**Hand-over note: visit to the provincial plant protection service**

The service fights rice pests and locusts through district teams of two. Knapsack spraying is slow and exposes the crew, and tractors can't enter wet fields. They will tender for a battery-powered spraying quadcopter. Plan for 3,000 aircraft a year.

What they need:

- **Load:** 30 litres (30 kg) of liquid. Ready to fly with its battery and an empty tank, 40 kg.
- **Reserve:** with a full tank, thrust of at least 1.8 times the take-off weight, for gusts.
- **Endurance:** 7.5 minutes on one battery, taking off with a full tank. Their chargers serve 14-cell lithium packs, 51.8 V nominal.
- **Spraying:** a swath of 4 to 8 m, at least 12 L/min in all, and droplet size adjustable in flight. Wettable powders are common.
- **Records:** auditors want the litres sprayed on each side and the amount left on board.
- **Transport:** folded, with propellers on, within 1.2 x 1.2 m and 0.85 m high.
- **Field site:** they take off from farm tracks. Ready to fly, rotor tips included, it must fit a 3 x 3 m square. Only the landing gear may hang lower than 100 mm above the ground, because of stubble.
- **Handling:** gloved hands and no tools for folding, changing the battery and lifting the tank off for rinsing. It must refuse to start if an arm isn't secured.
- **Safety:** a full tank must stay attached if the aircraft tips over. They fly at dawn near trees, so it needs lights and obstacle warning.
- **Environment:** rain, mud and pesticide, and a hose-down every evening.
- **Repair:** district workshops must be able to change a broken arm or blade with hand tools.

The choice of processes and suppliers is open.

---

**Seventy kilograms on four rotors**

Aircraft and liquid make 40 + 30 = 70 kg, or 687 N, so each rotor hovers at 172 N. The gust reserve asks for 309 N; I design the structure for 350 N.

Propeller diameter settles the power. At 1,092 mm the disc is 0.94 m², and the ideal hover power is 172 x √(172 / (2 x 1.225 x 0.94)) = 1.5 kW. I expect 1.9 kW at the shaft. A 900 mm propeller would stow more easily but need 21 % more power, straight out of the endurance.

At about 2,520 rpm, 1.9 kW is 7.2 N m. A 111 x 15 mm outrunner rated 7.4 N m, 14 N m at its peak, drives the propeller directly, so there is no gearbox to seal. At 95 rpm/V it gives 0.10 N m/A, so the peak takes 140 A of a 150 A controller. Two 6002 bearings carry the shaft.

A rigid hub would send every gust into that shaft as bending. I let the hub teeter 7.4° each way on a cross bolt, up to a rubber buffer. The blades fold. At 24,000 a year they are injection moulded in PA6-GF30 round an aluminium bush. At 3,200 rpm I estimate a pull of 3.7 kN on each, about 20 MPa in the neck and 26 MPa in the eye. Peak torque could turn them at 2,520 x √(14 / 7.2) = 3,510 rpm, which adds a fifth, so this has still to be tested.

Drag torque gives only 7.2 / 172 = 0.042 N m of yaw per newton of thrust. I cant the pods about their arms, 2° in front and 11° behind, so that thrust helps to yaw.

**Folding the arms past one another**

The hinges stand about 430 and 530 mm above the ground and the rotors about 700 mm out, so the arms can't fold down. They fold sideways, 123.5°, along the body. In one plane the two arms on a side would collide, as both end up about 266 mm from the centreline. So the frame slopes 11° toward the nose, which drops the front hinges by 106 mm, and the hinge axes lean. The folded front motors then lie at about 310 mm and the rear ones at 600 mm.

At full thrust the joint carries 350 N x 0.624 m = 218 N m. A threaded sleeve would hold that, but it jams with mud and can look tight when it isn't. I use two coned flanges, wedged together by a grooved collar. A lever draws the collar in, stops 1 mm past centre and snaps into a spring catch. Two proximity switches in series see the open arm and the shut collar and lever, and block arming. Flanges and collar are forged in 7075-T73, the lever in 6061. The lever's set screw takes up nothing at the top and bottom of the joint, so the wedge faces are machined.

The arm is a 40 x 2 mm carbon tube. At its root it sees 350 x 602 / 2,100 = 100 MPa. The same tube in aluminium would add about 0.15 kg an arm. It is bonded and pinned to the socket over a glass ply and a nylon seat, which keep carbon off aluminium.

Power leads, signal cables and, at the rear, the hose run through the hinge in a 28 mm conduit. The leads are coiled in the tube, to give when the arm folds.

**A frame round a tank that is weighed**

A moulded carbon tub would be light, but a cracked one is scrap in a district workshop. I bolt two side beams and two end members, all 60 x 40 x 4 mm box, between 3 mm plates. Sleeves carry the bolts' clamping force across the hollow sections.

A flow meter alone can't tell what is left after a part fill or a leak. So the tank rests on three load cells, and a two-channel meter counts each side. The tank is HDPE with 4 mm walls and holds 30.3 litres. Twelve a working day suits rotational moulding. The liquid sits about 35 mm behind the middle, so emptying it changes each rotor's share by only about 4 N beyond the weight itself. The battery goes in front of it, dropping between guides onto its connector.

The tank must hang free to be weighed, yet stay on. On each side a lug hangs beside the beam, and a ball lock pin passes through its window with 1.5 mm of lift. Upside down, about 34 kg of tank and liquid tips about the front cells: 336 x 131 / 125 / 2 = 176 N on each 6 mm pin.

**Powder, droplets and water**

A pressure nozzle ties droplet size to flow and clogs with powder. A 64 mm disc at 15,000 rpm has a rim speed of 50 m/s, and changing its speed changes the droplets. One hangs under each rear motor, about 1.47 m apart. Each has its own pump, whose 46 mm impeller at 6,000 rpm makes about 1 bar (½ρu² at 14.5 m/s). A filter sits ahead of both.

Loaded hover with both nozzles running draws 9.9 kW / 51.8 V = 191 A through a connector good for 400 A. Both boards are potted. The covers are moulded ASA, and the nose shell drains at its lowest points. Radar, camera and two lamps are bought; the radar's sealing has still to be confirmed.

**Building and mending it**

The frame comes first, then landing gear, boards, finished arms, covers, tank, propellers and battery. An arm comes off with its hinge pin and clip, once its leads, and at the rear its hose, are parted. A blade comes off with one shoulder screw.

**Against the brief**

The hose couplings and the battery latch asked for below aren't in the model that follows yet, and hold up its release.

- *30 litres:* the tank holds 30.3 in all. It slopes with the frame, which traps some air above the neck on level ground, so the usable fill has to be measured.
- *40 kg:* missed. The parts add up to an estimated 43.1 kg. A full tank then asks 179 N and 7.5 N m of each motor, just over its rating, until some liquid is gone. Frame walls of 3 mm would save only about 0.8 kg, so I ask the service: will 43.1 kg do? The motors' maker must also confirm 7.5 N m, as a flight without spraying stays over the rating throughout.
- *Thrust of 1.8 times the weight:* 14 N m gives about 14 / 0.042 = 333 N a rotor, 1.86 at that mass; to be tested on a stand.
- *7.5 minutes:* 80 % of the 14-cell, 51.8 V, 30 Ah pack's 1,554 Wh at 9.9 kW gives 7.5 at the target mass. At 43.1 kg, 2 x 3.1 = 6.2 litres sprayed evenly over the flight bring the mean back to 70 kg and the time to 7.5. With nothing sprayed, the two 500 W nozzle motors stand still: (9.9 - 1.0) x (73.1 / 70)^1.5 = 9.5 kW, or 7.9 minutes. Both are estimates, to be flown.
- *Folded size:* met, about 1.02 x 1.0 x 0.75 m over blades and nozzles, against 1.2 x 1.2 x 0.85 m.
- *3 m square:* met, about 2.6 x 2.5 m.
- *100 mm clearance:* met, about 110 mm under the radar.
- *Flow, swath, droplets, accuracy of the records:* to be tested, with wettable powder too.
- *Start refusal, lights, obstacle warning, hose-down:* provided for; to be tested.
- *Rain, mud and pesticide:* rain and mud go with the hose-down test. Resistance to pesticide isn't shown: solvents can craze ASA and PC and swell EPDM, so covers, lenses and gaskets must be soaked in the service's own products.
- *No tools, gloved hands:* arms and battery need no tool, but the 7 mm tabs of the arms' catches have to be tried with gloves. Missed in part for the tank: pins and plugs come out by hand, but two hose joints at the meter must be undone to carry it away. Self-closing couplings that a gloved hand can part must go into the hoses' slack instead, and be tested with wettable powder; on the meter they would catch the rear load cell's bracket as the tank lifts. Their size, their place along each hose and what carries them there have to be worked out.
- *Tipping over:* upside down, each pin carries the 176 N above, against 8 kN in single shear. The lugs' rivet nuts then pull at the HDPE with 88 N each, and their hold has to be measured; on its side it has to be tested. The battery may drop out, as its fingers let go at about 50 N and it weighs 100 N: it needs a latch that a gloved hand can open. In a 3 g crash the lugs may yield locally and the rear cell's button may leave its socket, so they need inspecting.
- *Repair with hand tools:* met for a blade. To be tried for an arm, as its leads have to be drawn through the hinge.
- *Cost:* not costed.

Some weak spots stay open. Everything at its peak draws about 590 A, which the connector bears for 30 s only, so the flight controller must bring the draw down to 400 A within that time. A clockwise rotor may loosen its right-hand M6 screws, so they get threadlocker and inspection. The wedge faces bed in, so the set screws are reset after the first flights. The holding forces of cradles and lid buckle are estimates, to be measured before release.

Two places could bring the aircraft down, and have still to be tested. The flange's cove reaches an estimated 200 MPa at full thrust, and the collar takes the same pull. In 6061 the margin would be thin, so hinge roots, arm sockets and collars are forged in 7075-T73, which yields at about 385 MPa; the joint must be fatigue-tested. That alloy costs more and is 4 % heavier. In each controller's case a low roof of 68 mm would leave two of the six transistor rows off the heat sink. It is 100 mm long and touches all six; the cooling must be proved at full load.

design.py (build123d, millimetres) builds the pieces and their assembly, and ends with product, the parts list, where each made piece names the folder of its shop programs. Its other words: bodies: what moves as one, the first standing still; joins: how the copies of a body hold; joints: a tree, each at 0 in the pose drawn; flexible: thin and springy; stops: copies that meet at the end of a range; cables: drawn only; order: each copy with the way it comes from, and how far; show: about six seconds of the product at work; limbs: a latch, tab or flap that bends as part of its piece; carries: the load of its use; yearly: how many are made in a year; spec: the ratings, loads, sizes and flows of such a product; drives: what moves each axis; tools: tool points with their payload; balances: it walks, flies, swims or balances. Part 1 of 5:

FILE: design.py
"""Crop-spraying quadcopter, 30 litres: four folding arms, teetering propellers, two pumps, two spinning-disc nozzles."""

from collections import defaultdict, namedtuple
from contextlib import contextmanager
from functools import cache
from math import asin, atan2, cos, degrees, hypot, pi, radians, sin, sqrt, tan

from build123d import *


SIDES = (1, -1)
X, Y, Z = Vector(1, 0, 0), Vector(0, 1, 0), Vector(0, 0, 1)
FORGE_DRAFT, SLIM_DRAFT, DRAFT = 3, 2, 1
SHUT_OFF = 3  # the lean of a moulded opening's edge, where steel shuts on steel
CORNER_R, RIB_R = 1.25, 0.8  # inside corners of mouldings, between walls and at the roots of ribs
PITCH = {3: 0.5, 4: 0.7, 5: 0.8, 6: 1, 8: 1.25, 12: 1}

# Frame. Its own axes slope down toward the nose, which points to -y.
FRAME_Z, FRAME_SLOPE = 481, 11
BEAM_X, BEAM_W, BEAM_H, BEAM_WALL, BEAM_END = 150, 40, 60, 4, 340
BEAM_IN, BEAM_OUT, BEAM_TOP = BEAM_X - BEAM_W / 2, BEAM_X + BEAM_W / 2, BEAM_H / 2
MEMBER_Y = BEAM_END - BEAM_W / 2
PLATE = 3
DECK_Z = -BEAM_TOP - PLATE
BEAM_BOLTS_Y, MEMBER_BOLTS_X = (255, 331), (66, 92)
CRUSH_D, CRUSH_WALL, CRUSH_L = 10, 1.5, BEAM_H - BEAM_WALL  # sleeves that carry the corner bolts' preload across the hollow sections
HARNESS_X, HARNESS_D = 113, 26
CLAMPS_Y, CLAMP_SCREW_Z, CLAMP_T = (-35, 130), 21, 1.5
POST_X, POSTS_Y, POST_H = 48, (308, 388, 425), 8  # board standoffs
SOCKET_Y, SOCKET_PITCH, PLUG_Y, BLADE_PITCH, PLUG_BLADES = 365, 30, 280, 5.5, 12
POLE_GAP, PLUG_PIN_X, PLUG_H = 5, 41, 10
PLUG_BLADES_X = sorted(s * (POLE_GAP / 2 + BLADE_PITCH * (k + 0.5)) for s in SIDES for k in range(PLUG_BLADES // 2))
BLADE_HOLE, SOCKET_HOLE, SOCKET_PINS, NOZZLE_PIN_HOLE, NOZZLE_PINS = 3.6, 5, (-5, 5), 1.7, (2.8, 2.8)
POWER_BOARD_T, CARRIER_T, CARRIER_Y = 3.2, 1.6, 400
CARRIER_Z = -BEAM_TOP + POST_H + CARRIER_T
POT_WALL, POT_UNDER, POT_OVER, POT_WELL = 2, 3.5, 6, 7.2  # both boards are potted in trays
CONTROLLER_H, CONTROLLER_FOOT, CONTROLLER_SOCKETS, DAMPER_H = 28, 2, (29, 12), 10
CONTROLLER_Y, CONTROLLER_Z = (POSTS_Y[1] + POSTS_Y[2]) / 2, CARRIER_Z + POST_H + DAMPER_H
# The carrier's plugs, each on both sides
CARRIER_PLUGS = {"nozzle": (23, -42), "front motor": (39, -44), "rear motor": (53, -44), "tank": (7, -22), "pump": (21, -22), "cell": (35, -22),
                 "front switch": (39, -33), "rear switch": (53, -33), "controller": (12, 42)}
CARRIER_SUPPLY = (0, -39.5)
SUPPRESSOR_AT, BULK_CAPACITOR_AT = (0, -296), (-51, 6.5)
CONVERTERS_AT, CHOKE_AT, DIODE_AT = [(-22, 9), (20, 9)], (7, 11), (7, 21)  # choke and diode count from their converter
NOSE_PLUGS = {name: (x, -386) for name, x in (("Left lamp", -27), ("Radar", -9), ("Camera", 9), ("Right lamp", 27))}
TANK_PLUGS_X, TANK_PLUGS_Y, TANK_PLUGS_Z, TANK_PLUG_L = (-22, 0, 22), 276, -20, 46
WELL = (74, 412)  # screws of the lower shells

# Arms and their hinges. X runs out along the arm from the joint face, and the arm folds toward +Y.
ROOT_Y, ARM_SWEEP, STUB, ARM = 277, 36, 85, 624
HINGE_TILT = {-1: 16, 1: 21}  # front, rear
HINGE_ROLL = 5  # about the arm, so that a front arm folds in under the open rear one
POD_CANT = {-1: 2, 1: 11}  # about the arm: each rotor's thrust then yaws the aircraft the same way as its drag torque
FOLD = 123.5
TUBE_D, TUBE_WALL, TUBE_SEAT, TUBE_PAST = 40, 2, 22, 28
STUB_D, WAY_D, RING_D = 48, 30, 72
TENON_D, TENON_END, TENON_FILLET, TENON_PINS, LINER_D, LINER_L = 35.8, 78, 4, (40, 60), 34, 5  # bonded and pinned inside the tube
TENON_ROOT = TUBE_SEAT - TENON_FILLET
FOOT_L, FOOT_H, FOOT_T, FOOT_SCREWS, DOWEL_D = 90, 52, 15, (35, 8), 4
PIN, PIN_D, LUG_H, FORK_GAP, FORK_H, FORK_Y, FORK_END = (-64, 32), 8, 24, 26.2, 44, 24.5, -49
FLANGE_OFFSET, FLANGE_R, FLANGE_T = 2, 29.5, 4
WEDGE_SLOPE, WEDGE_PLAY, WEDGE_STOCK, WEDGE_END_Y = 1 / 4, 0.02, 1, -6.5  # the machined cones of flanges and collar bear up to this y
FLANGE_NECK_R, FLANGE_COVE, GROOVE_R, GROOVE_COVE, GROOVE_LIP_R, GROOVE_LEAD = 23.7, 1.2, FLANGE_R + 1, 0.8, 25, 1
COLLAR_W, COLLAR_BORE, COLLAR_OVAL, COLLAR_PIVOT, COLLAR_OPEN = 19, 51, (40, 37), (0, -44), 38
LEVER_W, LEVER_PIVOT, LEVER_OPEN, NOSE_T, NOSE_TOP, HOOK_Y = 20.8, (13.5, 44), 201, 7, 49, (-20, -10.2)
ANVIL_D, ANVIL_H, ANVIL_CROWN, ANVIL_SHANK, OVER_CENTRE = 7, 2, 10, 3, 1
CATCH_W, CATCH_T, CATCH_Z, CATCH_SCREWS_Z, CATCH_ROOT, CATCH_OPEN = 14, 0.5, (-12, 39), (-8, 6), 9, 8
CATCH_BEND, CATCH_FLARE, CATCH_TAB, TOOTH_W, TOOTH_Z, TOOTH_L, TOOTH_PLAY = 2, 35, 7, 6, 35.5, 2.3, 2
PIVOT_SEAT, PIVOT_L = -19, 30
SLEEVE_D, SLEEVE_X, COIL_X, COIL_R, COIL_TURNS = 28, (-60, 250), (255, 400), 14, 5  # the hinge's sleeve and the leads' slack
SENSOR_AT, LATCH_SENSOR_AT, LATCH_SENSOR_T, EAR_Y = (-42, 12, 25), (-19.5, 37), 9, -11
BAND_X, BAND_L, BAND_D, BAND_PINS = 116, 38, 43, (-10, 10)
CRADLE_REACH, CRADLE_RISE, CRADLE_W, CRADLE_WEB, CRADLE_Z, CRADLE_SCREWS = 74.7, 64, 24, 2.5, -6.5, (12, 18)

# Motor pod. The origin is where the motor's axis meets the tube's.
MOUNT_H, MOUNT_L, MOUNT_W, MOUNT_BOLTS, STUD_D, CLAMP_GAP = 36, 60, 66.4, (24, 26), 10, 0.5
MOUNT_WASHER_T = 1.2
MOUNT_SLEEVE_D, MOUNT_SLEEVE_WALL, MOUNT_SLEEVE_L = 8, 1, 2 * MOUNT_H - 0.2  # each limits the nylon's squeeze and carries 3 kN of preload
BASE_D, BASE_FLOOR, BASE_RIM, HUB_D, HUB_TOP = 120, 39.5, 46, 40, 76
BEARING_D, BEARING_W, BEARINGS_Z, SHAFT_D = 32, 9, (46, 64), 15  # 6002
CIRCLIP_GROOVE, CIRCLIP_T = 33.7, 1.2  # DIN 472 size 32
STATOR_D, STATOR_Z, STATOR_H, SLOTS, POLES = 111, 60, 15, 36, 42
CAN_D, CAN_BORE, CAN_Z, CAN_TOP, CAN_SCREW_Z, CAN_SCREWS = 119, 115.8, 52, 84, 80.5, 6
CAP_D, CAP_Z, MOTOR_TOP, VANES, SHAFT_HEAD = 123, 89, 93, 24, 21
GUARD_D, GUARD_BOTTOM, GUARD_PARTING, GUARD_TOP, GUARD_TAIL = 146, -40, 26, 56, -132
GUARD_SCREW_Z, GUARD_SCREW_R, GUARD_SCREW_ANGLES = 42, 66, (64, 104, -64, -104)
ESC_X, ESC_L, ESC_W, TRAY_Z, ESC_Z, ESC_ROOF, FIN_TOP, FINS, LENS_L = -150, 124, 56, 28, 36, 50, 62, 19, 14
LENS_SCREWS, CASE_SCREWS = ([(ESC_X + x, s * 32) for x in row for s in SIDES] for row in ([-(ESC_L + LENS_L) / 2], [-8, 55]))
ESC_SCREWS = LENS_SCREWS + CASE_SCREWS
SADDLE_X, SADDLE_L, SADDLE_SCREWS = -158, 36, (10, 27.5)
WHIP_X = -208

# Propeller
PROP_D, BLADE_X, ROOT_D, ROOT_T, BLADE_BUSH_D, WASHER_T, HUB_PLATE_T = 1092, 42, 32, 12, 20, 1.6, 4
BLADE_WASHER_D, BUSH_EDGE, FLUTE_W = 28, 0.5, 2.4
BLADE_FLUTES = [((12.5, 7), (78, 9.5), 3), ((14, 0), (82, 2.5), 2.5), ((12.5, -7), (78, -4.6), 0.5)]  # under the shank: start, end, floor
YOKE_BOLT_Y, YOKE_H, YOKE_FLOOR, TEETER_Z = 38, 16, 9, 50
TOWER, TOWER_W, TOWER_STEP, TOWER_TOP = (12, 12.8), 18.4, 33, 59
BUFFER_HALF, BUFFER_TOP, PLATE_WINDOW = 14.4, 27, (18.6, 15)
ROCKER_W, ROCKER_SEAT, ROCKER_ARM, ROCKER_PARTING, ROCKER_TOP, ROCKER_WINDOW = 35, -12, 7, -8, 9, (16, TOWER_W / 2 + 1.1)
BLADE_FOLD, BLADE_STOW, STOW_SPLAY = (-125, 131), 92, 22
HUB_PLATE_Z = ROCKER_SEAT - 2 * WASHER_T - ROOT_T - HUB_PLATE_T
# Blade stations: distance from the pivot, leading edge, trailing edge, pitch angle, thickness, rise
BLADE = [(6, 13, -13, 0, 11.5, 0), (22, 14, -16, 3, 11.5, 0), (48, 18, -25, 12, 9.2, 0), (80, 22, -38, 18, 7, 2), (115, 25, -49, 19, 6.5, 5),
         (155, 25, -47, 17, 6, 9), (215, 23, -40, 14, 5.2, 15), (285, 21, -33, 12, 4.5, 21), (355, 19, -27, 10, 3.9, 26),
         (420, 16, -23, 9, 3.3, 30), (470, 13, -21, 8, 2.8, 31), (PROP_D / 2 - BLADE_X, 4, -21, 7, 2.2, 29)]

# Nozzle, measured down from its foot
NOZZLE_LEAN, NOZZLE_FOOT_T, STALK_D, STALK_Z, STALK_BOLTS_Z = 7, 4, 20, (-146, -6), (-26, -137)
HOUSING_D, HOUSING_BORE, HOUSING_Z, SNOUT_D, SNOUT_Z, SNOUT_SCREW_Z, SNOUT_BOLT_R = 46, 41, (-222, -130), 28, (-274, -212), -217, 17
MOTOR_PILOT_D, MOTOR_PILOT_L = 22, 2
NOZZLE_LEAD_D = 5  # two cores of 1 mm2 and a CAN pair
DISC_D, DISC_Z, FEED_X, FEED_D, FEED_BEND, CLIP_Z, VALVE_L = 64, -283, 33, 10, 20, -196, 14
FEED_WALL, FEED_THREAD = 1.5, 12  # M10 x 1
FEED_PATH = [(FEED_X, -140), (FEED_X, -243), (19.5, -270)]

# Landing gear. Places on a leg are measured from its top.
LEG_D, LEG_WALL, LEG_BEND, LEG_Y, LEG_RAKE, LEG_SPLAY = 28, 2, 70, 296, 28, 4.7
TUBE_PLAY = 0.3  # of a drawn tube in its socket
LEG_SEAT, LEG_BOLT, LEG_SLEEVE, TEE_AT, LAMP_AT, KNEES = 12, 42, 58, 146, 230, {-1: 290, 1: 250}
SKID_Z, PADS_Y, PAD_L = 22, (-218, 298), 40
SKID = [(-296, SKID_Z), (-150, SKID_Z), (-70, 105), (150, 105), (230, SKID_Z), (400, SKID_Z)]  # over the floor
BAR, BAR_WALL, TEE_BOLT_X, TEE_T = 25, 3, -36, 3.5
TEE_SCREWS = [(x, s * 21.5) for x in (-47, -25) for s in SIDES]
RADAR_BOLT_X, RADAR_Y, RADAR_Z, RADAR_T = 22, 5, -23, 4
RADAR_SCREWS = [(36 * k, 36 * s) for k in (-1, 0, 1) for s in SIDES]
STRAP_EAR, LAMP_LUG = 24, 6

# Covers
SEAM_Z, SKIN, NOSE_Y, TAIL_Y, SKIRT_X, HORN_Y, BAY_X, BAY_Y = 14, 2.5, -470, 505, 173.1, 180, 113, 297
COVER_SCREW, TAIL_SCREW_X = (200, 21), 45
GRILLE_W, GRILLE_H, GRILLE_SCREW_X, GRILLE_SCREWS_Z = 156, 36, 95, (21, 2)
CAMERA_Y, CAMERA_Z, CAMERA_SCREW_X = -452, -20, 12
CHIN_Z, DRAIN_D, DRAIN_AT = -55, 5, (34.5, -440)  # what the grille lets in runs out at the nose shell's lowest points
MAST = (128, 389, 68)

# Tank, battery and pump group
TANK_WALL, TANK_SEAT, TANK_TOP, TANK_BOTTOM, TANK_R, DIMPLE, DIMPLE_D, CROWN_SLOPE = 4, 78, 175, -235, 10, 12, 29, 40
NECK_AT, NECK_W, NECK_L, NECK_LEAN, MOUTH_W, MOUTH_L, MOUTH_R = (-130, 58, 188), 92, 122, 16, 62, 80, 9
LID_R, LID_OPEN, LID_PRESS, BUCKLE_OPEN, GASKET_INSETS, GASKET_T = 28, 203, 0.25, 229, (3.6, 12.4), 3
NECK_GASKET_INSET, NECK_GASKET_T, NUT_HEAD_D, NUT_HEAD_T, VENT_D, VENT_ROOF = 13, 1.5, 9, 1, 14, 6  # the rivet nuts' heads set the gasket's squeeze
NECK_SCREWS, LID_W, LID_L, LID_Z, LID_PIN, BUCKLE_PIN, BUCKLE_BEAD = (20, 48), 108, 136, 8, (61, 8), (-61, 14), 0.5
CELLS, CELL_SCREW = [(BEAM_X, -95), (-BEAM_X, -95), (0, 246)], 27
# The tank's hold-down, on each side: a lug under its rim, and a ball lock pin through lug and beam
HOLD_X, HOLD_Y, HOLD_Z, HOLD_LIFT, HOLD_END_PLAY = 174, 30, 21, 1.5, 0.5
TANK_LUG_W, TANK_LUG_WINDOW, TANK_LUG_SILL, TANK_LUG_BEND, TANK_LUG_K, TANK_LUG_R = 24, 12, 8, 4, 0.43, 5
TANK_LUG_BACK, TANK_LUG_EAR, TANK_LUG_SCREW_Y, TANK_LUG_RECESS = 32, 8, 23, 0.8
TANK_PIN_D, TANK_PIN_GRIP, TANK_PIN_TIP, TANK_PIN_BALL, TANK_PIN_OVER_BALLS = 6, 50, 7, 2.2, 7
TANK_PIN_SHOULDER_D, TANK_PIN_SHOULDER_T, TANK_PIN_HANDLE, TANK_PIN_TOP, TANK_PIN_TRAVEL = 10, 2, (32, 12), 15, 2.5
BATTERY_Y, BATTERY_W, BATTERY_Z, GUIDE_Y, GUIDE_LEDGE, GUIDE_SCREWS = (-292, -162), 200, (-170, 74), -223, -57, [(20, 16), (-20, 16), (0, -21)]
RIB_HALF, RIB_STEPS, GUIDE_PLAY, GUIDE_TOP, DETENT_Z, DETENT = 10, (5, 12), 0.3, 36, 6, 1.4
OUTLET_Y, UNION_D, UNION_PITCH, UNION_L, UNION_GAP, PORT, PORT_BORE, SPIGOT_L = 25, 48, 2, 11, 1.5, 34, 32, 20  # M48 x 2
PORT_END, NUT_Z, NUT_THREAD_END = PORT + 8, (-4, 13.5), 7  # a nut is measured from its stub's end
UNION_STUB, UNION_GROOVE_D, UNION_GROOVE_Z, UNION_RING_T = 40, 37.5, (8.5, 10.35), 1.7  # groove as DIN 471 size 40
NUT_LIP = UNION_GROOVE_Z[0] + UNION_RING_T
LIP_D, WINDOW_DEPTH, FILTER_L = 35, 18, 86
HEAD_L, HEAD_OUTLET_Z, HEAD_OUTLET, HEAD_BOLT_R, PUMP_TURN = 36, 24, (14, 50), 34, 25
CHAMBER_D, CHAMBER_FLOOR, LEAD_IN, LEAD_IN_ANGLE = 52, 17, 2, 20  # the O-ring's lead-in as ISO 3601-2
PUMP_PILOT_D, PUMP_PILOT_L, GLAND_D, GLAND_Z, IMPELLER_Z = 51.2, 6.5, 48.8, (-5.2, -2.5), -9.5  # from the motor's flange
METER_SLOPE, METER_SCREWS, METER_PORT = ((70, TANK_BOTTOM), (214, -70)), (35, 39), (15, 54, 17)
HOSE_D, OUTLET_D, NIPPLE_D, NIPPLE_L = 12, 16, 10.4, 9  # hose 12 x 9, nut M16 x 1.5

BODY = Pos(0, 0, FRAME_Z) * Rot(FRAME_SLOPE, 0, 0)


# ---------------------------------------------------------------- features

Hole = namedtuple("Hole", "at along d depth kind edge", defaults=["drill", 0])  # kind: drill, flat, ream or tap; edge: the mouth's chamfer


def corners(x, y):
    return [(a * x, b * y) for a in SIDES for b in SIDES]


def polar(r, angle, z=0):
    return Vector(r * cos(radians(angle)), r * sin(radians(angle)), z)


def point(place, *at):
    return (place * Pos(Vector(*at))).position


def heading(place, *way):
    return point(place, *way) - place.position


def facing(at, way):
    """A place whose z axis points the given way."""
    return Plane(origin=at, z_dir=way).location


def both_sides(half):
    """A whole outline from its right half."""
    return half + [(-x, y) for x, y in reversed(half)]


def outline(points, radius=0):
    turning = sum(a[0] * b[1] - a[1] * b[0] for a, b in zip(points, points[1:] + points[:1]))
    with BuildSketch(mode=Mode.PRIVATE) as sketch:
        Polygon(*(points if turning > 0 else points[::-1]), align=None)
        if radius:
            fillet(sketch.vertices(), radius)
    return sketch.sketch.face()


def oblong(x0, x1, y0, y1, radius=0):
    return outline([(x0, y0), (x1, y0), (x1, y1), (x0, y1)], radius)


def pad(sketch, z0, z1, draft=0):
    """A sketch extruded from z0 to z1, narrowing toward z1 by the draft."""
    rise = Z * abs(z1 - z0)
    if draft and all(edge.geom_type == GeomType.LINE for edge in sketch.edges()):
        rim = [edge @ 0 for edge in sketch.outer_wire().order_edges()]
        hand = Z if sum(a.cross(b).Z for a, b in zip(rim, rim[1:] + rim[:1])) > 0 else -Z
        inward = [hand.cross(b - a).normalized() for a, b in zip(rim, rim[1:] + rim[:1])]
        top = [at + rise + (a + b) / (1 + a.dot(b)) * rise.Z * tan(radians(draft)) for at, a, b in zip(rim, inward[-1:] + inward, inward)]
        sides = [[rim[k - 1], rim[k], top[k], top[k - 1]] for k in range(len(rim))]
        solid = Solid(Shell([Face(Wire.make_polygon(loop)) for loop in (rim, top, *sides)]))  # mitred corners
    else:
        solid = Solid.extrude_taper(sketch, rise, draft) if draft else Solid.extrude(sketch, rise)
    return Pos(0, 0, z0) * (solid if z1 > z0 else solid.mirror(Plane.XY))


def parted(sketch, z0, z1, draft, parting=0):
    """A sketch extruded both ways from a parting plane, with draft."""
    return pad(sketch, parting, z0, draft).fuse(pad(sketch, parting, z1, draft))


def block(x0, x1, y0, y1, z0, z1):
    return Pos(min(x0, x1), min(y0, y1), min(z0, z1)) * Solid.make_box(abs(x1 - x0), abs(y1 - y0), abs(z1 - z0))


def rod(d, start, end, draft=0):
    run = Vector(end) - Vector(start)
    plane = Plane(origin=start, z_dir=run)
    if draft:
        return Solid.make_cone(d / 2, d / 2 - run.length * tan(radians(draft)), run.length, plane)
    return Solid.make_cylinder(d / 2, run.length, plane)


def boss(d, z0, z1, at=(0, 0), draft=0):
    x, y = tuple(at)[:2]
    return rod(d, (x, y, z0), (x, y, z1), draft)


def turned(profile):
    """A profile of (radius, z) revolved about z."""
    return Solid.revolve(Plane.XZ * outline(profile), 360, Axis.Z)


def sleeve(bore, d, z0, z1, edge=0):
    """The profile of a ring, with its outer edges chamfered."""
    outer = [(d / 2 - edge, z0), (d / 2, z0 + edge), (d / 2, z1 - edge), (d / 2 - edge, z1)] if edge else [(d / 2, z0), (d / 2, z1)]
    return [(bore / 2, z0), *outer, (bore / 2, z1)]


def hexagon(flats):
    return outline([tuple(polar(flats / sqrt(3), 60 * k))[:2] for k in range(6)])


def around(solid, count, start=0):
    return [Rot(0, 0, start + 360 * k / count) * solid for k in range(count)]


def grow(*solids):
    add(list(solids))


def cut(*solids):
    add(list(solids), mode=Mode.SUBTRACT)


def trim(solid):
    add(solid, mode=Mode.INTERSECT)


def creases(solid, angle=25, inside=True):
    """The inside or outside corners at which the faces turn by more than the angle."""
    normals = defaultdict(list)
    for face in solid.faces():
        for edge in face.edges():
            normals[edge].append(face.normal_at(edge @ 0.5))
    return [edge for edge, pair in normals.items()
            if pair[0].get_angle(pair[-1]) > angle and solid.is_inside(edge @ 0.5 + (pair[0] - pair[-1]).normalized() * 0.2) == inside]


def blend(part, radius, angle=25):
    """Rounds the inside corners of what has been built so far."""
    fillet(creases(part.solid(), angle), radius)


def hollow(room):
    """Cuts a room with its corners rounded."""
    cut(room.fillet(CORNER_R, creases(room.solid(), 45, inside=False)))


def round_end(solid, radius, way=1):
    """Rounds the edges of a solid's top, or of its bottom."""
    return solid.fillet(radius, solid.faces().sort_by(Axis.Z)[-1 if way > 0 else 0].edges())


def pilot_depth(hole):
    return hole.depth + 1.7 * PITCH[hole.d]


def drill(holes):
    """Cuts holes with their drill points; a tapped one is drawn at the thread's major diameter."""
    tools = []
    for hole in holes:
        r, depth = hole.d / 2, hole.depth
        profile = [(0, 0), (r + hole.edge, 0), *[(r, hole.edge)] * (hole.edge > 0), (r, depth)]
        if hole.kind == "tap":
            r, depth = r - PITCH[hole.d] / 2, pilot_depth(hole)
            profile += [(r, hole.depth), (r, depth)]
        tools.append(facing(hole.at, hole.along) * turned(profile + [(0, depth + (0 if hole.kind == "flat" else 0.6 * r))]))
    cut(*tools)


def wall(a, b, z, lean):
    """The plane that rises from the plan line a to b at height z, leaning in; the body lies to the left of that line."""
    out = Vector(b[1] - a[1], a[0] - b[0], 0).normalized()
    return Vector(*a, z), (out + Z * lean).normalized()


def walls(plan, z, lean):
    """The walls on the right half of a plan, given from front to back, with its front and back."""
    plan = [(0, plan[0][1]), *plan, (0, plan[-1][1])]
    return [wall(a, b, z, lean) for a, b in zip(plan, plan[1:])]


def facet(a, b, c, up=1):
    normal = (Vector(b) - Vector(a)).cross(Vector(c) - Vector(a)).normalized()
    return Vector(a), normal if normal.Z * up > 0 else -normal


def slope(a, b, up=1):
    """A facet through two (y, z)."""
    return facet((0, *a), (1, *a), (0, *b), up)


def shoulder(a, b, up=1):
    """A facet through two (x, z)."""
    return facet((a[0], 0, a[1]), (a[0], 1, a[1]), (b[0], 0, b[1]), up)


def level(z, up=1):
    return Z * z, Z * up


def faceted(planes, inset=0, radius=0):
    """The body inside the planes and their mirror images, with rounded edges; inset moves all its faces inward."""
    with BuildPart(mode=Mode.PRIVATE) as body:
        Box(1400, 1400, 1400)
        for at, normal in planes:
            for side in SIDES if abs(normal.X) > 1e-9 else (1,):
                plane = Plane(origin=(side * at.X, at.Y, at.Z), z_dir=(side * normal.X, normal.Y, normal.Z))
                split(bisect_by=plane.offset(-inset), keep=Keep.BOTTOM)
        if radius:
            fillet(body.edges(), radius - inset)
    return body.part.solid()


def bent_tube(path, d, thickness, radius):
    with BuildLine(mode=Mode.PRIVATE) as line:
        FilletPolyline(*path, radius=radius)
    with BuildSketch(Plane(origin=Vector(path[0]), x_dir=Z, z_dir=Vector(path[1]) - Vector(path[0])), mode=Mode.PRIVATE) as section:
        Circle(d / 2)
        Circle(d / 2 - thickness, mode=Mode.SUBTRACT)
    return sweep(section.sketch, line.wire(), mode=Mode.PRIVATE)


def mirrored(piece, plane):
    with BuildPart() as part:
        add(piece)
        mirror(about=plane, mode=Mode.REPLACE)
    return part.part


# ---------------------------------------------------------------- frame

def root_seat(side, end):
    """Where a hinge sits on the outer face of a side beam."""
    return Pos(side * BEAM_OUT, end * ROOT_Y, 0) * Rot(-HINGE_TILT[end], 0, 0)


def arm_frame(side, end):
    sweep = degrees(atan2(end * sin(radians(ARM_SWEEP)), side * cos(radians(ARM_SWEEP))))
    return BODY * root_seat(side, end) * Rot(0, 0, sweep) * Pos(STUB, 0, 0) * Rot(side * end * HINGE_ROLL, 0, 0)


def hinge_frame(side, end):
    """The same forgings serve all four corners: at two of them they lie upside down."""
    return arm_frame(side, end) * Rot(180 * (side == end), 0, 0)


def pod_seat(side, end):
    return Pos(ARM, 0, 0) * Rot(side * (POD_CANT[end] - end * HINGE_ROLL), 0, 0)


def cradle_seat(side, end):
    """A cradle reaches down to a folded front arm, and up to a rear one."""
    folded = BODY.inverse() * hinge_frame(side, end) * Pos(*PIN) * Rot(0, 0, FOLD) * Pos(*PIN).inverse()
    along = heading(folded, X)
    rise = X.cross(along).normalized() * -1
    at = folded.position - rise * CRADLE_RISE
    at += along * (CRADLE_Z - at.Z) / along.Z
    return Plane((side * BEAM_OUT, at.Y, at.Z), x_dir=X * side, z_dir=(X * side).cross(rise)).location


def sleeved(x, y):
    return [Hole((x, y, BEAM_TOP), -Z, CRUSH_D + 0.2, BEAM_WALL + 1), Hole((x, y, -BEAM_TOP), Z, 6.6, BEAM_WALL + 1)]


def wall_tap(at, along, d):
    return Hole(at, along, d, BEAM_WALL + 2, "tap")


def side_beam_holes(side):
    shift, out, half = Pos(-side * BEAM_X, 0, 0), X * side, BEAM_W / 2
    holes = [wall_tap((0, CELLS[0][1] + s * CELL_SCREW, BEAM_TOP), -Z, 4) for s in SIDES]
    holes += [wall_tap((-side * half, GUIDE_Y + y, z), out, 4) for y, z in GUIDE_SCREWS]
    holes += [wall_tap((-side * half, y, CLAMP_SCREW_Z), out, 3) for y in CLAMPS_Y]
    holes += [Hole((side * half, HOLD_Y, HOLD_Z), -out, TANK_PIN_D + 0.1, BEAM_W + 1, edge=0.3)]
    for end in SIDES:
        holes += [hole for y in BEAM_BOLTS_Y for hole in sleeved(0, end * y)]
        holes += [Hole((side * half, end * ROOT_Y, 0), -out, WAY_D + 6, BEAM_W + 1),
                  wall_tap((side * half, end * COVER_SCREW[0], COVER_SCREW[1]), -out, 3)]
        for y, z in corners(*FOOT_SCREWS):
            at = point(shift * root_seat(side, end), 0, y, z)
            holes += [Hole(at, -out, 6.6, BEAM_WALL + 1), Hole(at - out * BEAM_W, out, 11, BEAM_WALL + 1)]
        holes += [Hole(point(shift * root_seat(side, end), 0, s * FOOT_SCREWS[0], 0), -out, DOWEL_D + 0.1, BEAM_WALL + 1) for s in SIDES]
        holes += [wall_tap(point(shift * cradle_seat(side, end), 0, y, z), -out, 4) for y, z in corners(*CRADLE_SCREWS)]
    return holes


def box_section(w, h, thickness, plane):
    with BuildSketch(plane, mode=Mode.PRIVATE) as section:
        Rectangle(w, h)
        Rectangle(w - 2 * thickness, h - 2 * thickness, mode=Mode.SUBTRACT)
    return section.sketch


def make_right_side_beam():
    with BuildPart() as part:
        extrude(box_section(BEAM_W, BEAM_H, BEAM_WALL, Plane.XZ), BEAM_END, both=True)
        drill(side_beam_holes(1))
    return part.part


def make_left_side_beam():
    return mirrored(make_right_side_beam(), Plane.YZ)


CELL_BRACKET_SCREWS = [(s * 22, z) for s in SIDES for z in (10, -10)]
END_MEMBER_HOLES = [
    *[hole for x in MEMBER_BOLTS_X for s in SIDES for hole in sleeved(s * x, 0)],
    *[Hole((s * HARNESS_X, BEAM_W / 2, 0), -Y, HARNESS_D, BEAM_W + 1) for s in SIDES],
    *[wall_tap((s * POST_X, POSTS_Y[0] - MEMBER_Y, -BEAM_TOP), Z, 3) for s in SIDES],
    *[wall_tap((x, -BEAM_W / 2, z), Y, 4) for x, z in CELL_BRACKET_SCREWS]]


def make_end_member():
    with BuildPart() as part:
        extrude(box_section(BEAM_W, BEAM_H, BEAM_WALL, Plane.YZ), BEAM_IN, both=True)
        drill(END_MEMBER_HOLES)
    return part.part


CORNER_BOLTS = [(BEAM_X, y) for y in BEAM_BOLTS_Y] + [(x, MEMBER_Y) for x in MEMBER_BOLTS_X]
CORNER_PLAN = [(BEAM_IN - 16, BEAM_END - BEAM_W), (BEAM_IN, 284), (BEAM_IN, 241), (BEAM_OUT - 1, 241), (BEAM_OUT - 1, BEAM_END)]


def make_crush_sleeve():
    return revolved(sleeve(CRUSH_D - 2 * CRUSH_WALL, CRUSH_D, -CRUSH_L, 0))


def make_gusset():
    with BuildPart() as part:
        with BuildSketch():
            add(outline(CORNER_PLAN + [(54, BEAM_END), (54, BEAM_END - BEAM_W)], 4))
            with Locations(*CORNER_BOLTS):
                Circle(3.3, mode=Mode.SUBTRACT)
        extrude(amount=PLATE)
    return part.part


DECK_HOLES = [*[Hole((s * POST_X, y, PLATE), -Z, 3, 5, "tap") for s in SIDES for y in POSTS_Y[1:]],
              *[Hole((s * WELL[0], WELL[1], PLATE), -Z, 3, 5, "tap") for s in SIDES]]


def make_deck():
    """Ties two corners together from below, and carries a board and a lower shell."""
    with BuildPart() as part:
        with BuildSketch():
            add(outline(both_sides(CORNER_PLAN + [(98, BEAM_END), (84, 432)]), 4))
            with Locations(*both_sides(CORNER_BOLTS)):
                Circle(3.3, mode=Mode.SUBTRACT)
            with Locations(*both_sides([(POST_X, POSTS_Y[0])])):
                Circle(1.7, mode=Mode.SUBTRACT)
            with Locations((0, SOCKET_Y)):
                RectangleRounded(5 * SOCKET_PITCH, 26, 8, mode=Mode.SUBTRACT)
                RectangleRounded(72, 28, 4, align=(Align.CENTER, Align.MIN), mode=Mode.SUBTRACT)
        extrude(amount=PLATE)
        drill(DECK_HOLES)
    return part.part


CELL_BRACKET_L = 70
CELL_BRACKET = [(0, TANK_PLUGS_Z - 4), (0, BEAM_TOP), (-74, BEAM_TOP), (-74, BEAM_TOP - 6), (-10, BEAM_TOP - 6), (-6, BEAM_TOP - 10), (-6, TANK_PLUGS_Z),
                (-36, TANK_PLUGS_Z), (-36, TANK_PLUGS_Z - 4)]
CELL_BRACKET_HOLES = [*[Hole((x, 0, z), -Y, 4.5, 7) for x, z in CELL_BRACKET_SCREWS],
                      *[Hole((s * CELL_SCREW, CELLS[2][1] - BEAM_END + BEAM_W, BEAM_TOP), -Z, 4, 8, "tap") for s in SIDES],
                      *[Hole((x, TANK_PLUGS_Y - BEAM_END + BEAM_W, TANK_PLUGS_Z - 4), Z, 12, 6.5, "tap") for x in TANK_PLUGS_X]]


def make_cell_bracket():
    with BuildPart() as part:
        extrude(Plane.YZ * outline(CELL_BRACKET), CELL_BRACKET_L / 2, both=True)
        drill(CELL_BRACKET_HOLES)
    return part.part


CRADLE_HOLES = [Hole((-1, y, z), X, 4.5, 5.5) for y, z in corners(*CRADLE_SCREWS)]


def make_cradle(raw=False):
    """A ribbed strut with a jaw; its lips close 1.4 narrower than the arm's band, which leaves at about 70 N at the motor, twice the arm's weight."""
    centre, half = Vector(CRADLE_REACH, CRADLE_RISE), CRADLE_W / 2
    on_jaw = lambda r, angle: tuple(centre + polar(r, angle))[:2]
    with BuildPart() as part:
        grow(pad(outline([(2, -17), (10, -17), (66, 42.5), (52, 84), (36, 60), (2, 17)]), 0, half, DRAFT))
        grow(Pos(centre) * turned([(0, 0), (34, 0), (33.6, half), (0, half)]))
        grow(pad(oblong(0, 4.2, -19, 19), 0, 23, 0.5))
        fillet([edge for edge in creases(part.solid(), 60) if edge.length > CORNER_R], CORNER_R)
        cut(Pos(centre) * turned([(0, 0), (BAND_D / 2 + 0.1, 0), (BAND_D / 2 + 0.8, 13), (0, 13)]))
        mouth = Pos(centre) * Rot(0, 0, -90) * outline(both_sides([(21.05, 2), (21.05, 8), (23.4, 13), (26, 14), (36, 11), (36, 50)]))
        pockets = [[(4.2, -14), (8.5, -14), (19, -3), (19, 12), (4.2, -1)], [(4.2, 1.6), (19, 15.5), (19, 33.5), (4.2, 15)],
                   [(21.5, 0), (33.5, 12.5), (33.5, 28.5), (21.5, 17)], [(21.5, 20.5), (33.5, 32), (33.5, 52), (21.5, 37)],
                   [(36, 15), (56, 36.5), (49, 44), (36, 31)], [(36, 34.5), (46.5, 45.5), (43, 55), (41.8, 64), (36, 56)]]
        pockets += [[on_jaw(24.8, a), on_jaw(31.6, a), on_jaw(31.6, a + 24), on_jaw(24.8, a + 24)] for a in range(70, 280, 28)]
        cut(pad(mouth, 13, 0, DRAFT))
        cores = [pad(outline(pocket), half + 1, CRADLE_WEB / 2, DRAFT) for pocket in pockets]
        cut(*[core.fillet(RIB_R, core.edges().filter_by_position(Axis.Z, 0, half)) for core in cores])
        mirror(about=Plane.XY)
        if not raw:
            drill(CRADLE_HOLES)
    return part.part


def make_battery_guide():
    """Flared rails and a ledge for the battery's side rib; two heels bear under the beam, and the harness passes through the gap in the rails.
    z points into the bay."""
    inner, reach = RIB_HALF + GUIDE_PLAY - 0.4, BEAM_IN - BATTERY_W / 2 - GUIDE_PLAY
    outer, flare = inner + 3.6, 6
    with BuildPart() as part:
        grow(pad(oblong(-26, 26, GUIDE_LEDGE - 7, GUIDE_TOP, 4), 0, 3, DRAFT))
        grow(pad(oblong(-inner - 1, inner + 1, GUIDE_LEDGE - 3.4, GUIDE_LEDGE + 0.25), 3, reach - RIB_STEPS[0] - 0.5, DRAFT))
        for s in SIDES:
            upper = [(inner, DETENT_Z), (outer, DETENT_Z), (outer, 20), (outer + flare, 34.5), (inner + flare, 34.5), (inner, 20)]
            grow(pad(outline([(s * x, y) for x, y in upper]), 3, reach, DRAFT))
            grow(pad(oblong(s * inner, s * outer, GUIDE_LEDGE - 5, -28), 3, reach, DRAFT))
        fillet(ShapeList(creases(part.solid())).group_by(Axis.Z)[0], RIB_R)
        for s in SIDES:
            heel = Plane.YZ * pad(outline([(-BEAM_TOP, 0), (-BEAM_TOP, -18), (-BEAM_TOP - 4, -18), (GUIDE_LEDGE, 0)]), -20, 20)
            grow(heel & pad(oblong(s * inner, s * outer, GUIDE_LEDGE - 5, -BEAM_TOP), 0, -20, 0.5))
        fillet(ShapeList(creases(part.solid())).group_by(Axis.Z)[0].filter_by(Axis.Y), RIB_R)
        cut(Plane.YZ * pad(outline([(24, reach), (36, reach - 4), (36, reach)]), -26, 26), *[boss(4.5, 0, 3, at) for at in GUIDE_SCREWS])
    return part.part


POWER_BOARD = both_sides([(54, -267), (54, -330), (76, -345), (76, -380), (56, -395)])
POWER_BOARD_SCREWS = [(s * POST_X, -y) for s in SIDES for y in POSTS_Y[:2]]
CARRIER = both_sides([(62, -52), (62, 50)])
CARRIER_SCREWS = [(s * POST_X, y - CARRIER_Y) for s in SIDES for y in POSTS_Y[1:]]


def board(plan, screws, thickness, terminals=()):
    with BuildPart() as part:
        with BuildSketch():
            add(outline(plan))
            with Locations(*screws):
                Circle(1.6, mode=Mode.SUBTRACT)
            for d, spots in terminals:
                with Locations(*spots):
                    Circle(d / 2, mode=Mode.SUBTRACT)
        extrude(amount=thickness)
    return part.part


def make_distribution_board():
    pins = [(k * SOCKET_PITCH + x, -SOCKET_Y) for k in range(-2, 3) for x in SOCKET_PINS]
    return board(POWER_BOARD, POWER_BOARD_SCREWS, POWER_BOARD_T, [(BLADE_HOLE, [(x, -PLUG_Y) for x in PLUG_BLADES_X]), (SOCKET_HOLE, pins)])


def carrier_plug(side, name):
    x, y = CARRIER_PLUGS[name]
    return side * x, y


def make_carrier_board():
    supply = [(x, CARRIER_SUPPLY[1]) for x in SOCKET_PINS]
    nozzles = [Vector(carrier_plug(s, "nozzle")) + pin for s in SIDES for pin in corners(*NOZZLE_PINS)]
    return board(CARRIER, CARRIER_SCREWS, CARRIER_T, [(SOCKET_HOLE, supply), (NOZZLE_PIN_HOLE, nozzles)])


def widened(plan, by):
    return Face(outline(plan).outer_wire().offset_2d(by))


def pot_room(plan, screws, thickness):
    """The inside of a board's tray, less the wells on which the board lies."""
    room = round_end(pad(widened(plan, 1.2), thickness + POT_OVER + 1, -POT_UNDER, DRAFT), POT_WALL / 2, -1)
    well = boss(POT_WELL + 2 * POT_WALL, -POT_UNDER, 0, draft=DRAFT).fuse(boss(POT_WELL + 4 * POT_WALL, -POT_UNDER - 1, -POT_UNDER))
    well = well.fillet(POT_WALL / 2, creases(well))
    return room.cut(*[Pos(*at) * well for at in screws])


def potting_tray(plan, screws, thickness, seat):
    """seat: the floor of a well, under a screw's head; without one a standoff passes through."""
    bottom = -POT_UNDER - POT_WALL
    with BuildPart() as part:
        grow(round_end(pad(widened(plan, 1.2 + POT_WALL), thickness + POT_OVER + 1, bottom, DRAFT), 1.5 * POT_WALL, -1))
        cut(pot_room(plan, screws, thickness))
        cut(*[boss(POT_WELL, bottom, -seat, at, DRAFT) for at in screws])
        if seat:
            cut(*[boss(3.4, -seat, 0, at) for at in screws])
    return part.part


def make_power_tray():
    return potting_tray(POWER_BOARD, POWER_BOARD_SCREWS, POWER_BOARD_T, POT_WALL)


def make_carrier_tray():
    return potting_tray(CARRIER, CARRIER_SCREWS, CARRIER_T, 0)


def potting(plan, screws, thickness, parts):
    """Covers both faces of a board with its solder joints; the sealed sockets stand out. Plugs keep the standoffs' seats free."""
    # Drawn without the room that the small parts take
    with BuildPart() as part:
        grow(pot_room(plan, screws, thickness))
        split(bisect_by=Plane.XY.offset(thickness + POT_OVER), keep=Keep.BOTTOM)
        cut(pad(outline(plan), 0, thickness))
        cut(*[boss(POT_WELL, thickness, thickness + POT_OVER, at) for at in screws], *[Pos(*at, thickness) * body for at, body in parts])
    return part.part


def sealed_plug(ways):
    """The room of a JST JWPF header."""
    x, y = (ways + 1.5, 4.2) if ways < 6 else (4.9, 6.4)
    return block(-x, x, -y, y, 0, POT_OVER)


def make_power_potting():
    sockets = [((k * SOCKET_PITCH, -SOCKET_Y), make_power_socket()) for k in range(-2, 3)] + [(at, sealed_plug(2)) for at in NOSE_PLUGS.values()]
    parts = [((0, 0), make_battery_connector()), (SUPPRESSOR_AT, block(-3.5, 3.5, -3.1, 3.1, 0, 2.5))]
    return potting(POWER_BOARD, POWER_BOARD_SCREWS, POWER_BOARD_T, parts + sockets)


def make_carrier_potting():
    sockets = [(carrier_plug(s, "nozzle"), make_nozzle_socket()) for s in SIDES]
    ways = {"motor": 3, "switch": 3, "tank": 4, "pump": 4, "cell": 4, "controller": 6}
    sockets += [(carrier_plug(s, name), sealed_plug(ways[name.split()[-1]])) for s in SIDES for name in CARRIER_PLUGS if name != "nozzle"]
    parts = [(CARRIER_SUPPLY, make_power_socket()), (BULK_CAPACITOR_AT, block(-5.2, 5.2, -5.2, 5.2, 0, POT_OVER))]
    for at in CONVERTERS_AT:
        parts += [(at, Pos(*CHOKE_AT) * block(-6.6, 6.6, -6.3, 6.3, 0, POT_OVER)), (at, Pos(*DIODE_AT) * block(-3.2, 3.2, -1.5, 1.5, 0, 2.5))]
    return potting(CARRIER, CARRIER_SCREWS, CARRIER_T, parts + sockets)


# ---------------------------------------------------------------- arm hinge

def root_foot(hand):
    """Its x axis is square to the beam. hand: 1 front right and rear left, -1 the other two, 0 as forged."""
    return Rot(hand * HINGE_ROLL, 0, 0) * Pos(-STUB, 0, 0) * Rot(0, 0, ARM_SWEEP)

def root_bores(hand):
    """Flat-bottomed: from the joint face for the liner, the lever's washer and both pivots; then the seat of each bush's flange."""
    washer = LEVER_W / 2 + WASHER_T
    front = [Hole((0, 0, 0), -X, LINER_D, LINER_L, "flat"), Hole((0, LEVER_PIVOT[0], hand * LEVER_PIVOT[1]), -X, 17, washer, "flat"),
             *[Hole((0, y, hand * z), -X, PIN_D, -PIVOT_SEAT, "flat") for y, z in (COLLAR_PIVOT, LEVER_PIVOT)]]
    return [front, *[[Hole((*PIN, s * (LUG_H / 2 + 1)), Z * -s, 16, 1, "flat")] for s in SIDES]]


def latch_sensor_seat(hand):
    """On the flank of the upper ear."""
    x, z = LATCH_SENSOR_AT
    return Pos(x, EAR_Y + z * tan(radians(FORGE_DRAFT)), hand * z) * Rot(90 - hand * FORGE_DRAFT, 0, 0)


def hinge_root_holes(hand):
    foot, sensor = root_foot(hand), latch_sensor_seat(hand)
    holes = [Hole((0, 0, 0), -X, WAY_D, STUB + 12), Hole((*PIN, LUG_H / 2), -Z, 10, LUG_H + 2, "ream"),
             Hole((SENSOR_AT[0], SENSOR_AT[1] + 4, hand * SENSOR_AT[2]), Z * -hand, 3, 6.5, "tap"),
             Hole(sensor.position, heading(sensor, -Z), 3, 6.5, "tap")]
    holes += [Hole((PIVOT_SEAT, y, hand * z), -X, 6, 14, "tap") for y, z in (COLLAR_PIVOT, LEVER_PIVOT)]
    holes += [Hole(point(foot, 0, s * FOOT_SCREWS[0], 0), heading(foot, X), DOWEL_D - 0.03, 7.5, "ream", 0.3) for s in SIDES]
    return holes + [Hole(point(foot, 0, y, z), heading(foot, X), 6, 10.5, "tap") for y, z in corners(*FOOT_SCREWS)]


def flange_back(r, stock=0):
    """A point of a flange's cone: its radius, and its distance from the joint face."""
    return r, FLANGE_T + WEDGE_SLOPE * (FLANGE_R - r) + stock


def flange_section(stock=0):
    """The machined cone runs out in a cove at the flange's neck."""
    neck = [] if stock else [flange_back(FLANGE_NECK_R), flange_back(FLANGE_NECK_R, WEDGE_STOCK)]
    with BuildSketch(mode=Mode.PRIVATE) as section:
        add(outline([(0, -5), (FLANGE_R, -5), flange_back(FLANGE_R, stock), *neck, flange_back(0, WEDGE_STOCK)]))
        if neck:
            fillet(section.vertices().sort_by_distance(neck[0])[0], FLANGE_COVE)
    return section.sketch.face()


def joint_end(way, ring_d, raw):
    """One side of the joint: the boss, the coned flange that the collar grips, and the fixed half of the ring.
    The forging has a pad of stock where the collar bears."""
    centre = facing((0, -FLANGE_OFFSET, 0), X * way)
    flange, forged = (centre * Solid.revolve(Plane.XZ * flange_section(stock), 360, Axis.Z) for stock in (0, WEDGE_STOCK))
    if raw:
        bearing = parted(oblong(-20, 20, -50, WEDGE_END_Y + 2.5), -45, 45, FORGE_DRAFT)
        flange = flange.cut(bearing).fuse(forged & bearing)
    ring = rod(ring_d, (-20, 0, 0), (20, 0, 0)) & parted(oblong(-way * 8, way * 13.4, 1.5, 40), -40, 40, FORGE_DRAFT)
    end = rod(STUB_D, X * -5 * way, X * 14 * way).fuse(flange, ring)
    return end & parted(oblong(-way * 3, way * 30, -50, FORK_Y - 0.3), -45, 45, FORGE_DRAFT)


def make_hinge_root(hand, raw=False):
    (px, py), foot = PIN, root_foot(0)
    with BuildPart() as part:
        grow(rod(STUB_D, X * -110, X * -14) & foot * block(5, 150, -100, 100, -50, 50))
        grow(joint_end(-1, RING_D, raw))
        grow(foot * parted(oblong(-3.5, FOOT_T, -FOOT_L / 2, FOOT_L / 2, 2), -FOOT_H / 2, FOOT_H / 2, FORGE_DRAFT))
        grow(parted(outline([(px - 20, 10), (px + 18, 10), (px + 7.5, py + 10), (px - 7.5, py + 10)], 8), -LUG_H / 2 - 0.5, LUG_H / 2 + 0.5,
                    FORGE_DRAFT))
        ears = pad(outline([(-14, -45), (-5, -51.5), (17, -52), (26, -44), (26, 44), (17, 52), (-5, 51.5), (-14, 45)], 6), -40, 0)
        grow(parted(oblong(-33, -9, EAR_Y, 23), -53, 53, FORGE_DRAFT) & Plane.YZ * ears)
        grow(parted(oblong(SENSOR_AT[0] - 9, -18, 1, 22.5, 3), -SENSOR_AT[2], SENSOR_AT[2], FORGE_DRAFT))
        if not raw:
            split(bisect_by=Plane.YZ, keep=Keep.BOTTOM)
            cut(root_foot(hand) * block(-20, 0, -60, 60, -40, 40))
            drill([hole for holes in root_bores(hand) for hole in holes])
            drill(hinge_root_holes(hand))
    return part.part


ARM_SOCKET_HOLES = [Hole((0, 0, 0), X, LINER_D, LINER_L, "flat"), Hole((TENON_END, 0, 0), -X, WAY_D, TENON_END, edge=1),
                    Hole((*PIN, FORK_H / 2), -Z, PIN_D, FORK_H + 2, "ream", 0.3), *[Hole((x, TENON_D / 2, 0), -Y, 3, 4) for x in TENON_PINS]]
TENON = [(TENON_D / 2 - 1, TENON_END), (TENON_D / 2, TENON_END - 3), (TENON_D / 2, TENON_ROOT), (25, TENON_ROOT)]


def make_arm_socket(raw=False):
    (px, py), r = PIN, TENON_D / 2 + 1.3
    with BuildPart() as part:
        grow(facing((0, 0, 0), X) * turned([(0, 14), (STUB_D / 2, 14), (STUB_D / 2, TENON_ROOT + 1), (r, TUBE_SEAT + 1), (r, TENON_END + 1),
                                            (0, TENON_END + 2.5)]))
        grow(joint_end(1, RING_D - 6, raw))
        with BuildSketch(mode=Mode.PRIVATE) as fork:
            Polygon((px - 11, py - 10), (3.5, py - 10), (3.5, 4), (17, 4), (17, 27), (4, py + 10), (px - 11, py + 10), align=None)
            fillet(fork.vertices().group_by(Axis.X)[0] + fork.vertices().group_by(Axis.Y)[-1].sort_by(Axis.X)[-1:], 9)
        grow(parted(fork.sketch.face(), -FORK_H / 2, FORK_H / 2, FORGE_DRAFT))
        if not raw:
            cut(block(-90, 0, -50, FORK_Y, -50, 50))
            with BuildSketch(Plane.XZ.offset(-50)):
                with Locations((FORK_END + FORK_GAP / 2 - 35, 0)):
                    RectangleRounded(70, FORK_GAP, 10)
            extrude(amount=30, mode=Mode.SUBTRACT)
            with BuildSketch(mode=Mode.PRIVATE) as stock:
                add(outline([(x, y) for y, x in [(0, TENON_END), *TENON, (25, TENON_END + 5), (0, TENON_END + 5)]]))
                fillet(stock.vertices().sort_by_distance((TENON_ROOT, TENON_D / 2))[0], TENON_FILLET)
            revolve(stock.sketch, Axis.X, mode=Mode.SUBTRACT)
            drill(ARM_SOCKET_HOLES)
    return part.part


def make_tube_seat():
    """The tube stops on it, clear of the tenon's fillet; it keeps the cut carbon off the aluminium."""
    r = STUB_D / 2
    return revolved([(r - 2.2, TENON_ROOT), (r, TENON_ROOT), (r - 1.5, TUBE_SEAT), (TENON_D / 2 + 0.2, TUBE_SEAT), (TENON_D / 2 + 0.4, TUBE_SEAT - 1)])


def make_mouth_liner():
    """The leads slide over it as the arm folds."""
    r = LINER_D / 2
    return revolved([(r - 1.1, 0), (r - 0.05, 0), (r, LINER_L / 2), (r - 0.05, LINER_L), (r - 1.8, LINER_L), (WAY_D / 2, LINER_L / 2), (r - 1.8, 1)])


CLIP_GROOVE = -FORK_H - 1.5
HINGE_PIN = [(0, -48.5), (3.4, -48.5), (3.985, -47.9), (3.985, CLIP_GROOVE), (3, CLIP_GROOVE), (3, CLIP_GROOVE + 0.8), (3.985, CLIP_GROOVE + 0.8),
             (3.985, 0), (6.5, 0), (6.5, 3), (0, 3)]  # 8 f7, with a groove for DIN 6799 size 6


def revolved(profile, holes=()):
    with BuildPart() as part:
        revolve(Plane.XZ * outline(profile), Axis.Z)
        if holes:
            drill(holes)
    return part.part


def make_hinge_pin():
    return revolved(HINGE_PIN)


ANVIL_AT = Vector(0, -NOSE_T, LEVER_PIVOT[1] + OVER_CENTRE)
CATCH_SEAT = Plane((0, -COLLAR_OVAL[0], 0), x_dir=Z, z_dir=-Y).location
LOCK_COLLAR_HOLES = [Hole((COLLAR_W / 2 + 1, *COLLAR_PIVOT), -X, PIN_D + 0.1, COLLAR_W + 2), Hole(ANVIL_AT, Y, ANVIL_SHANK - 0.03, NOSE_T + 2, "ream"),
                     *[Hole(point(CATCH_SEAT, z, 0, 0), Y, 3, 11, "tap") for z in CATCH_SCREWS_Z]]


def collar_flanks():
    return Plane.XZ * parted(oblong(-COLLAR_W / 2, COLLAR_W / 2, -60, 60), -14, 44, 1.5)


def groove_flank(r, stock=0):
    """A point of the collar's groove: its radius, and its distance from the middle."""
    return flange_back(r, WEDGE_PLAY - stock)


def groove_section(stock=0):
    """The room in the collar, with a cove at the root of each flank."""
    half = [(0, COLLAR_W), (GROOVE_LIP_R, COLLAR_W), groove_flank(GROOVE_LIP_R, stock), groove_flank(GROOVE_R - stock, stock)]
    with BuildSketch(mode=Mode.PRIVATE) as section:
        add(outline(half + [(r, -x) for r, x in reversed(half)]))
        fillet(section.vertices().group_by(Axis.X)[-1], GROOVE_COVE + stock)
    return section.sketch.face()


def make_lock_collar(raw=False):
    """A half ring whose groove, with flanks of 1 in 4, wedges the two flanges together from the bottom of the joint to its top."""
    z = COLLAR_PIVOT[1]
    with BuildPart() as part:
        with BuildSketch(Plane.YZ):
            Ellipse(*COLLAR_OVAL)
            split(bisect_by=Plane.YZ, keep=Keep.BOTTOM)
        extrude(amount=12, both=True)
        grow(rod(15, (-12, 0, z), (12, 0, z)))
        grow(Plane.YZ * pad(outline([(0, z), (-7, z - 1), (-26, -27), (0, -27)]), -12, 12))
        grow(Plane.YZ * pad(outline([(0, 30), (-NOSE_T, 30), (-NOSE_T, NOSE_TOP - 0.4), (0, NOSE_TOP)]), -12, 12))
        side = -COLLAR_OVAL[0]
        grow(Plane.YZ * pad(outline([(side + 8, CATCH_Z[0] - 4), (side, CATCH_Z[0]), (side, CATCH_ROOT), (side + 8, CATCH_ROOT + 4)]), -12, 12))
        y, rise, _ = polar(12, degrees(asin((z * z + 12 * 12 - RING_D ** 2 / 4) / (-2 * z * 12))) - COLLAR_OPEN)
        grow(Plane.YZ * pad(outline([(0, z + 6.5), (y, z + rise), (y, z - 2), (0, z - 7)]), -12, 12))  # the heel stops it on the root's ring
        trim(collar_flanks())
        cut(rod(COLLAR_BORE, (-12, 0.7, 0), (12, 0.7, 0)))
        cut(facing((0, -FLANGE_OFFSET, 0), X) * Solid.revolve(Plane.XZ * groove_section(raw * WEDGE_STOCK), 360, Axis.Z))
        r, t = GROOVE_R + 0.5, groove_flank(GROOVE_R)[1] + GROOVE_LEAD
        lead = outline(both_sides([(t, -r), (t + 3, 12 - r), (t + 3, r - 12), (t, r)]))
        cut(Plane.XZ * pad(lead, -1, -WEDGE_END_Y, FORGE_DRAFT))
        if not raw:
            drill(LOCK_COLLAR_HOLES)
    return part.part


LATCH_LEVER_HOLES = [*[Hole((s * (LEVER_W / 2 + 1), *LEVER_PIVOT), X * -s, 17, 1, "flat") for s in SIDES],
                     Hole((LEVER_W / 2, *LEVER_PIVOT), -X, PIN_D + 0.1, LEVER_W + 1), Hole((0, HOOK_Y[0], LEVER_PIVOT[1]), Y, 5, 12, "tap")]


def make_latch_lever(raw=False):
    """The hook's ramp draws the collar in by 6 mm. Its set screw, which takes up scatter and wear, then rides over the collar's anvil and
    stops past centre, so that the load holds the lever down on the nose; the tooth at its tip snaps into the safety catch."""
    half, (back, face), tip = LEVER_W / 2, HOOK_Y, -COLLAR_OVAL[0]
    hook = [(2, NOSE_TOP), (10, 44), (14, 50.5), (0, 54.5), (-15, 54), (back, 49), (back, 40.5), (tip + 2, TOOTH_Z + 0.5), (tip + 2, 30), (tip + 5, 29.5),
            (-14, 35.4), (face, 40.5), (face, NOSE_TOP)]
    tooth = [(tip + 3, TOOTH_Z), (tip - TOOTH_L, TOOTH_Z), (tip - TOOTH_L, TOOTH_Z - 2), (tip + 1, 30.5), (tip + 3, 30.5)]
    with BuildPart() as part:
        grow(Plane.YZ * parted(outline(hook), 0.6 - half, half - 0.6, FORGE_DRAFT))
        grow(Plane.YZ * parted(outline(tooth), -TOOTH_W / 2, TOOTH_W / 2, FORGE_DRAFT))
        for s in SIDES:
            grow(rod(14.6, (0, *LEVER_PIVOT), (s * (half + 1), *LEVER_PIVOT), FORGE_DRAFT))
        if not raw:
            drill(LATCH_LEVER_HOLES)
    return part.part


CATCH_ALLOWANCE = radians(CATCH_FLARE) * (CATCH_BEND + CATCH_T / 2)


def make_safety_catch(flat=False):
    """A leaf spring on the collar, whose window holds the lever's tooth. A thumb on its tab bends it 3 mm aside with 10 N."""
    (z0, z1), half = CATCH_Z, CATCH_W / 2
    with BuildPart() as part:
        with BuildSketch():
            add(oblong(z0, z1 + flat * (CATCH_ALLOWANCE + CATCH_TAB), -half, half))
            add(oblong(TOOTH_Z - 6, TOOTH_Z + TOOTH_PLAY, -TOOTH_W / 2 - 1, TOOTH_W / 2 + 1, 0.6), mode=Mode.SUBTRACT)
            with Locations(*[(z, 0) for z in CATCH_SCREWS_Z]):
                Circle(1.7, mode=Mode.SUBTRACT)
        extrude(amount=CATCH_T)
        if not flat:
            edge, line = part.faces().sort_by(Axis.X)[-1], Axis((z1, 0, CATCH_T + CATCH_BEND), -Y)
            revolve(edge, line, CATCH_FLARE)
            extrude(edge.rotate(line, CATCH_FLARE), CATCH_TAB)
    return part.part


ARM_BAND = sleeve(TUBE_D, BAND_D, -BAND_L / 2, BAND_L / 2, 0.6)
ARM_BAND_HOLES = [Hole((0, -BAND_D / 2, z), Y, 3.2, 3) for z in BAND_PINS]


def make_arm_band(raw=False):
    """A hard rubber sleeve that keeps the cradle from scuffing the carbon."""
    return revolved(ARM_BAND, () if raw else ARM_BAND_HOLES)


# ---------------------------------------------------------------- landing gear

def hoop_plane(side):
    """x runs aft, y up the splayed hoop, z across it."""
    return Pos(side * BEAM_X, 0, DECK_Z) * Rot(0, -side * LEG_SPLAY, 0) * Plane.YZ.location


def on_leg(end, down):
    return Vector(end * (LEG_Y + down * sin(radians(LEG_RAKE))), -down * cos(radians(LEG_RAKE)))


def on_skid(y, z):
    at = point(BODY.inverse(), 0, y, z)
    return Vector(at.Y, (at.Z - DECK_Z) / cos(radians(LEG_SPLAY)))


def leg_way(side, end):
    return heading(hoop_plane(side), on_leg(end, 1) - on_leg(end, 0))


def bar_seat(end):
    """The middle of a crossbar: y up the legs, z away from the tank."""
    at = point(hoop_plane(1), on_leg(end, TEE_AT))
    return Plane((0, at.Y, at.Z), x_dir=X * -end, z_dir=leg_way(1, end).cross(X) * -end).location


TEE_X = point(hoop_plane(1), on_leg(1, TEE_AT)).X
TEE_SKEW = degrees(asin(leg_way(1, 1).X))
HOOP_PATH = [on_leg(-1, LEG_SEAT), on_leg(-1, KNEES[-1]), *[on_skid(*at) for at in SKID], on_leg(1, KNEES[1]), on_leg(1, LEG_SEAT)]
LANDING_HOOP_HOLES = [
    *[Hole(on_leg(end, LEG_BOLT) + Z * 15, -Z, 5.5, 30) for end in SIDES],
    *[Hole(on_skid(y, SKID_Z) + Z * 15, -Z, 4.5, 30) for y in PADS_Y],
    *[Hole(on_leg(end, TEE_AT) + polar(15, end * LEG_RAKE), polar(-1, end * LEG_RAKE), 5.5, 30) for end in SIDES]]


def make_landing_hoop():
    with BuildPart() as part:
        add(bent_tube(HOOP_PATH, LEG_D, LEG_WALL, LEG_BEND))
        drill(LANDING_HOOP_HOLES)
    return part.part
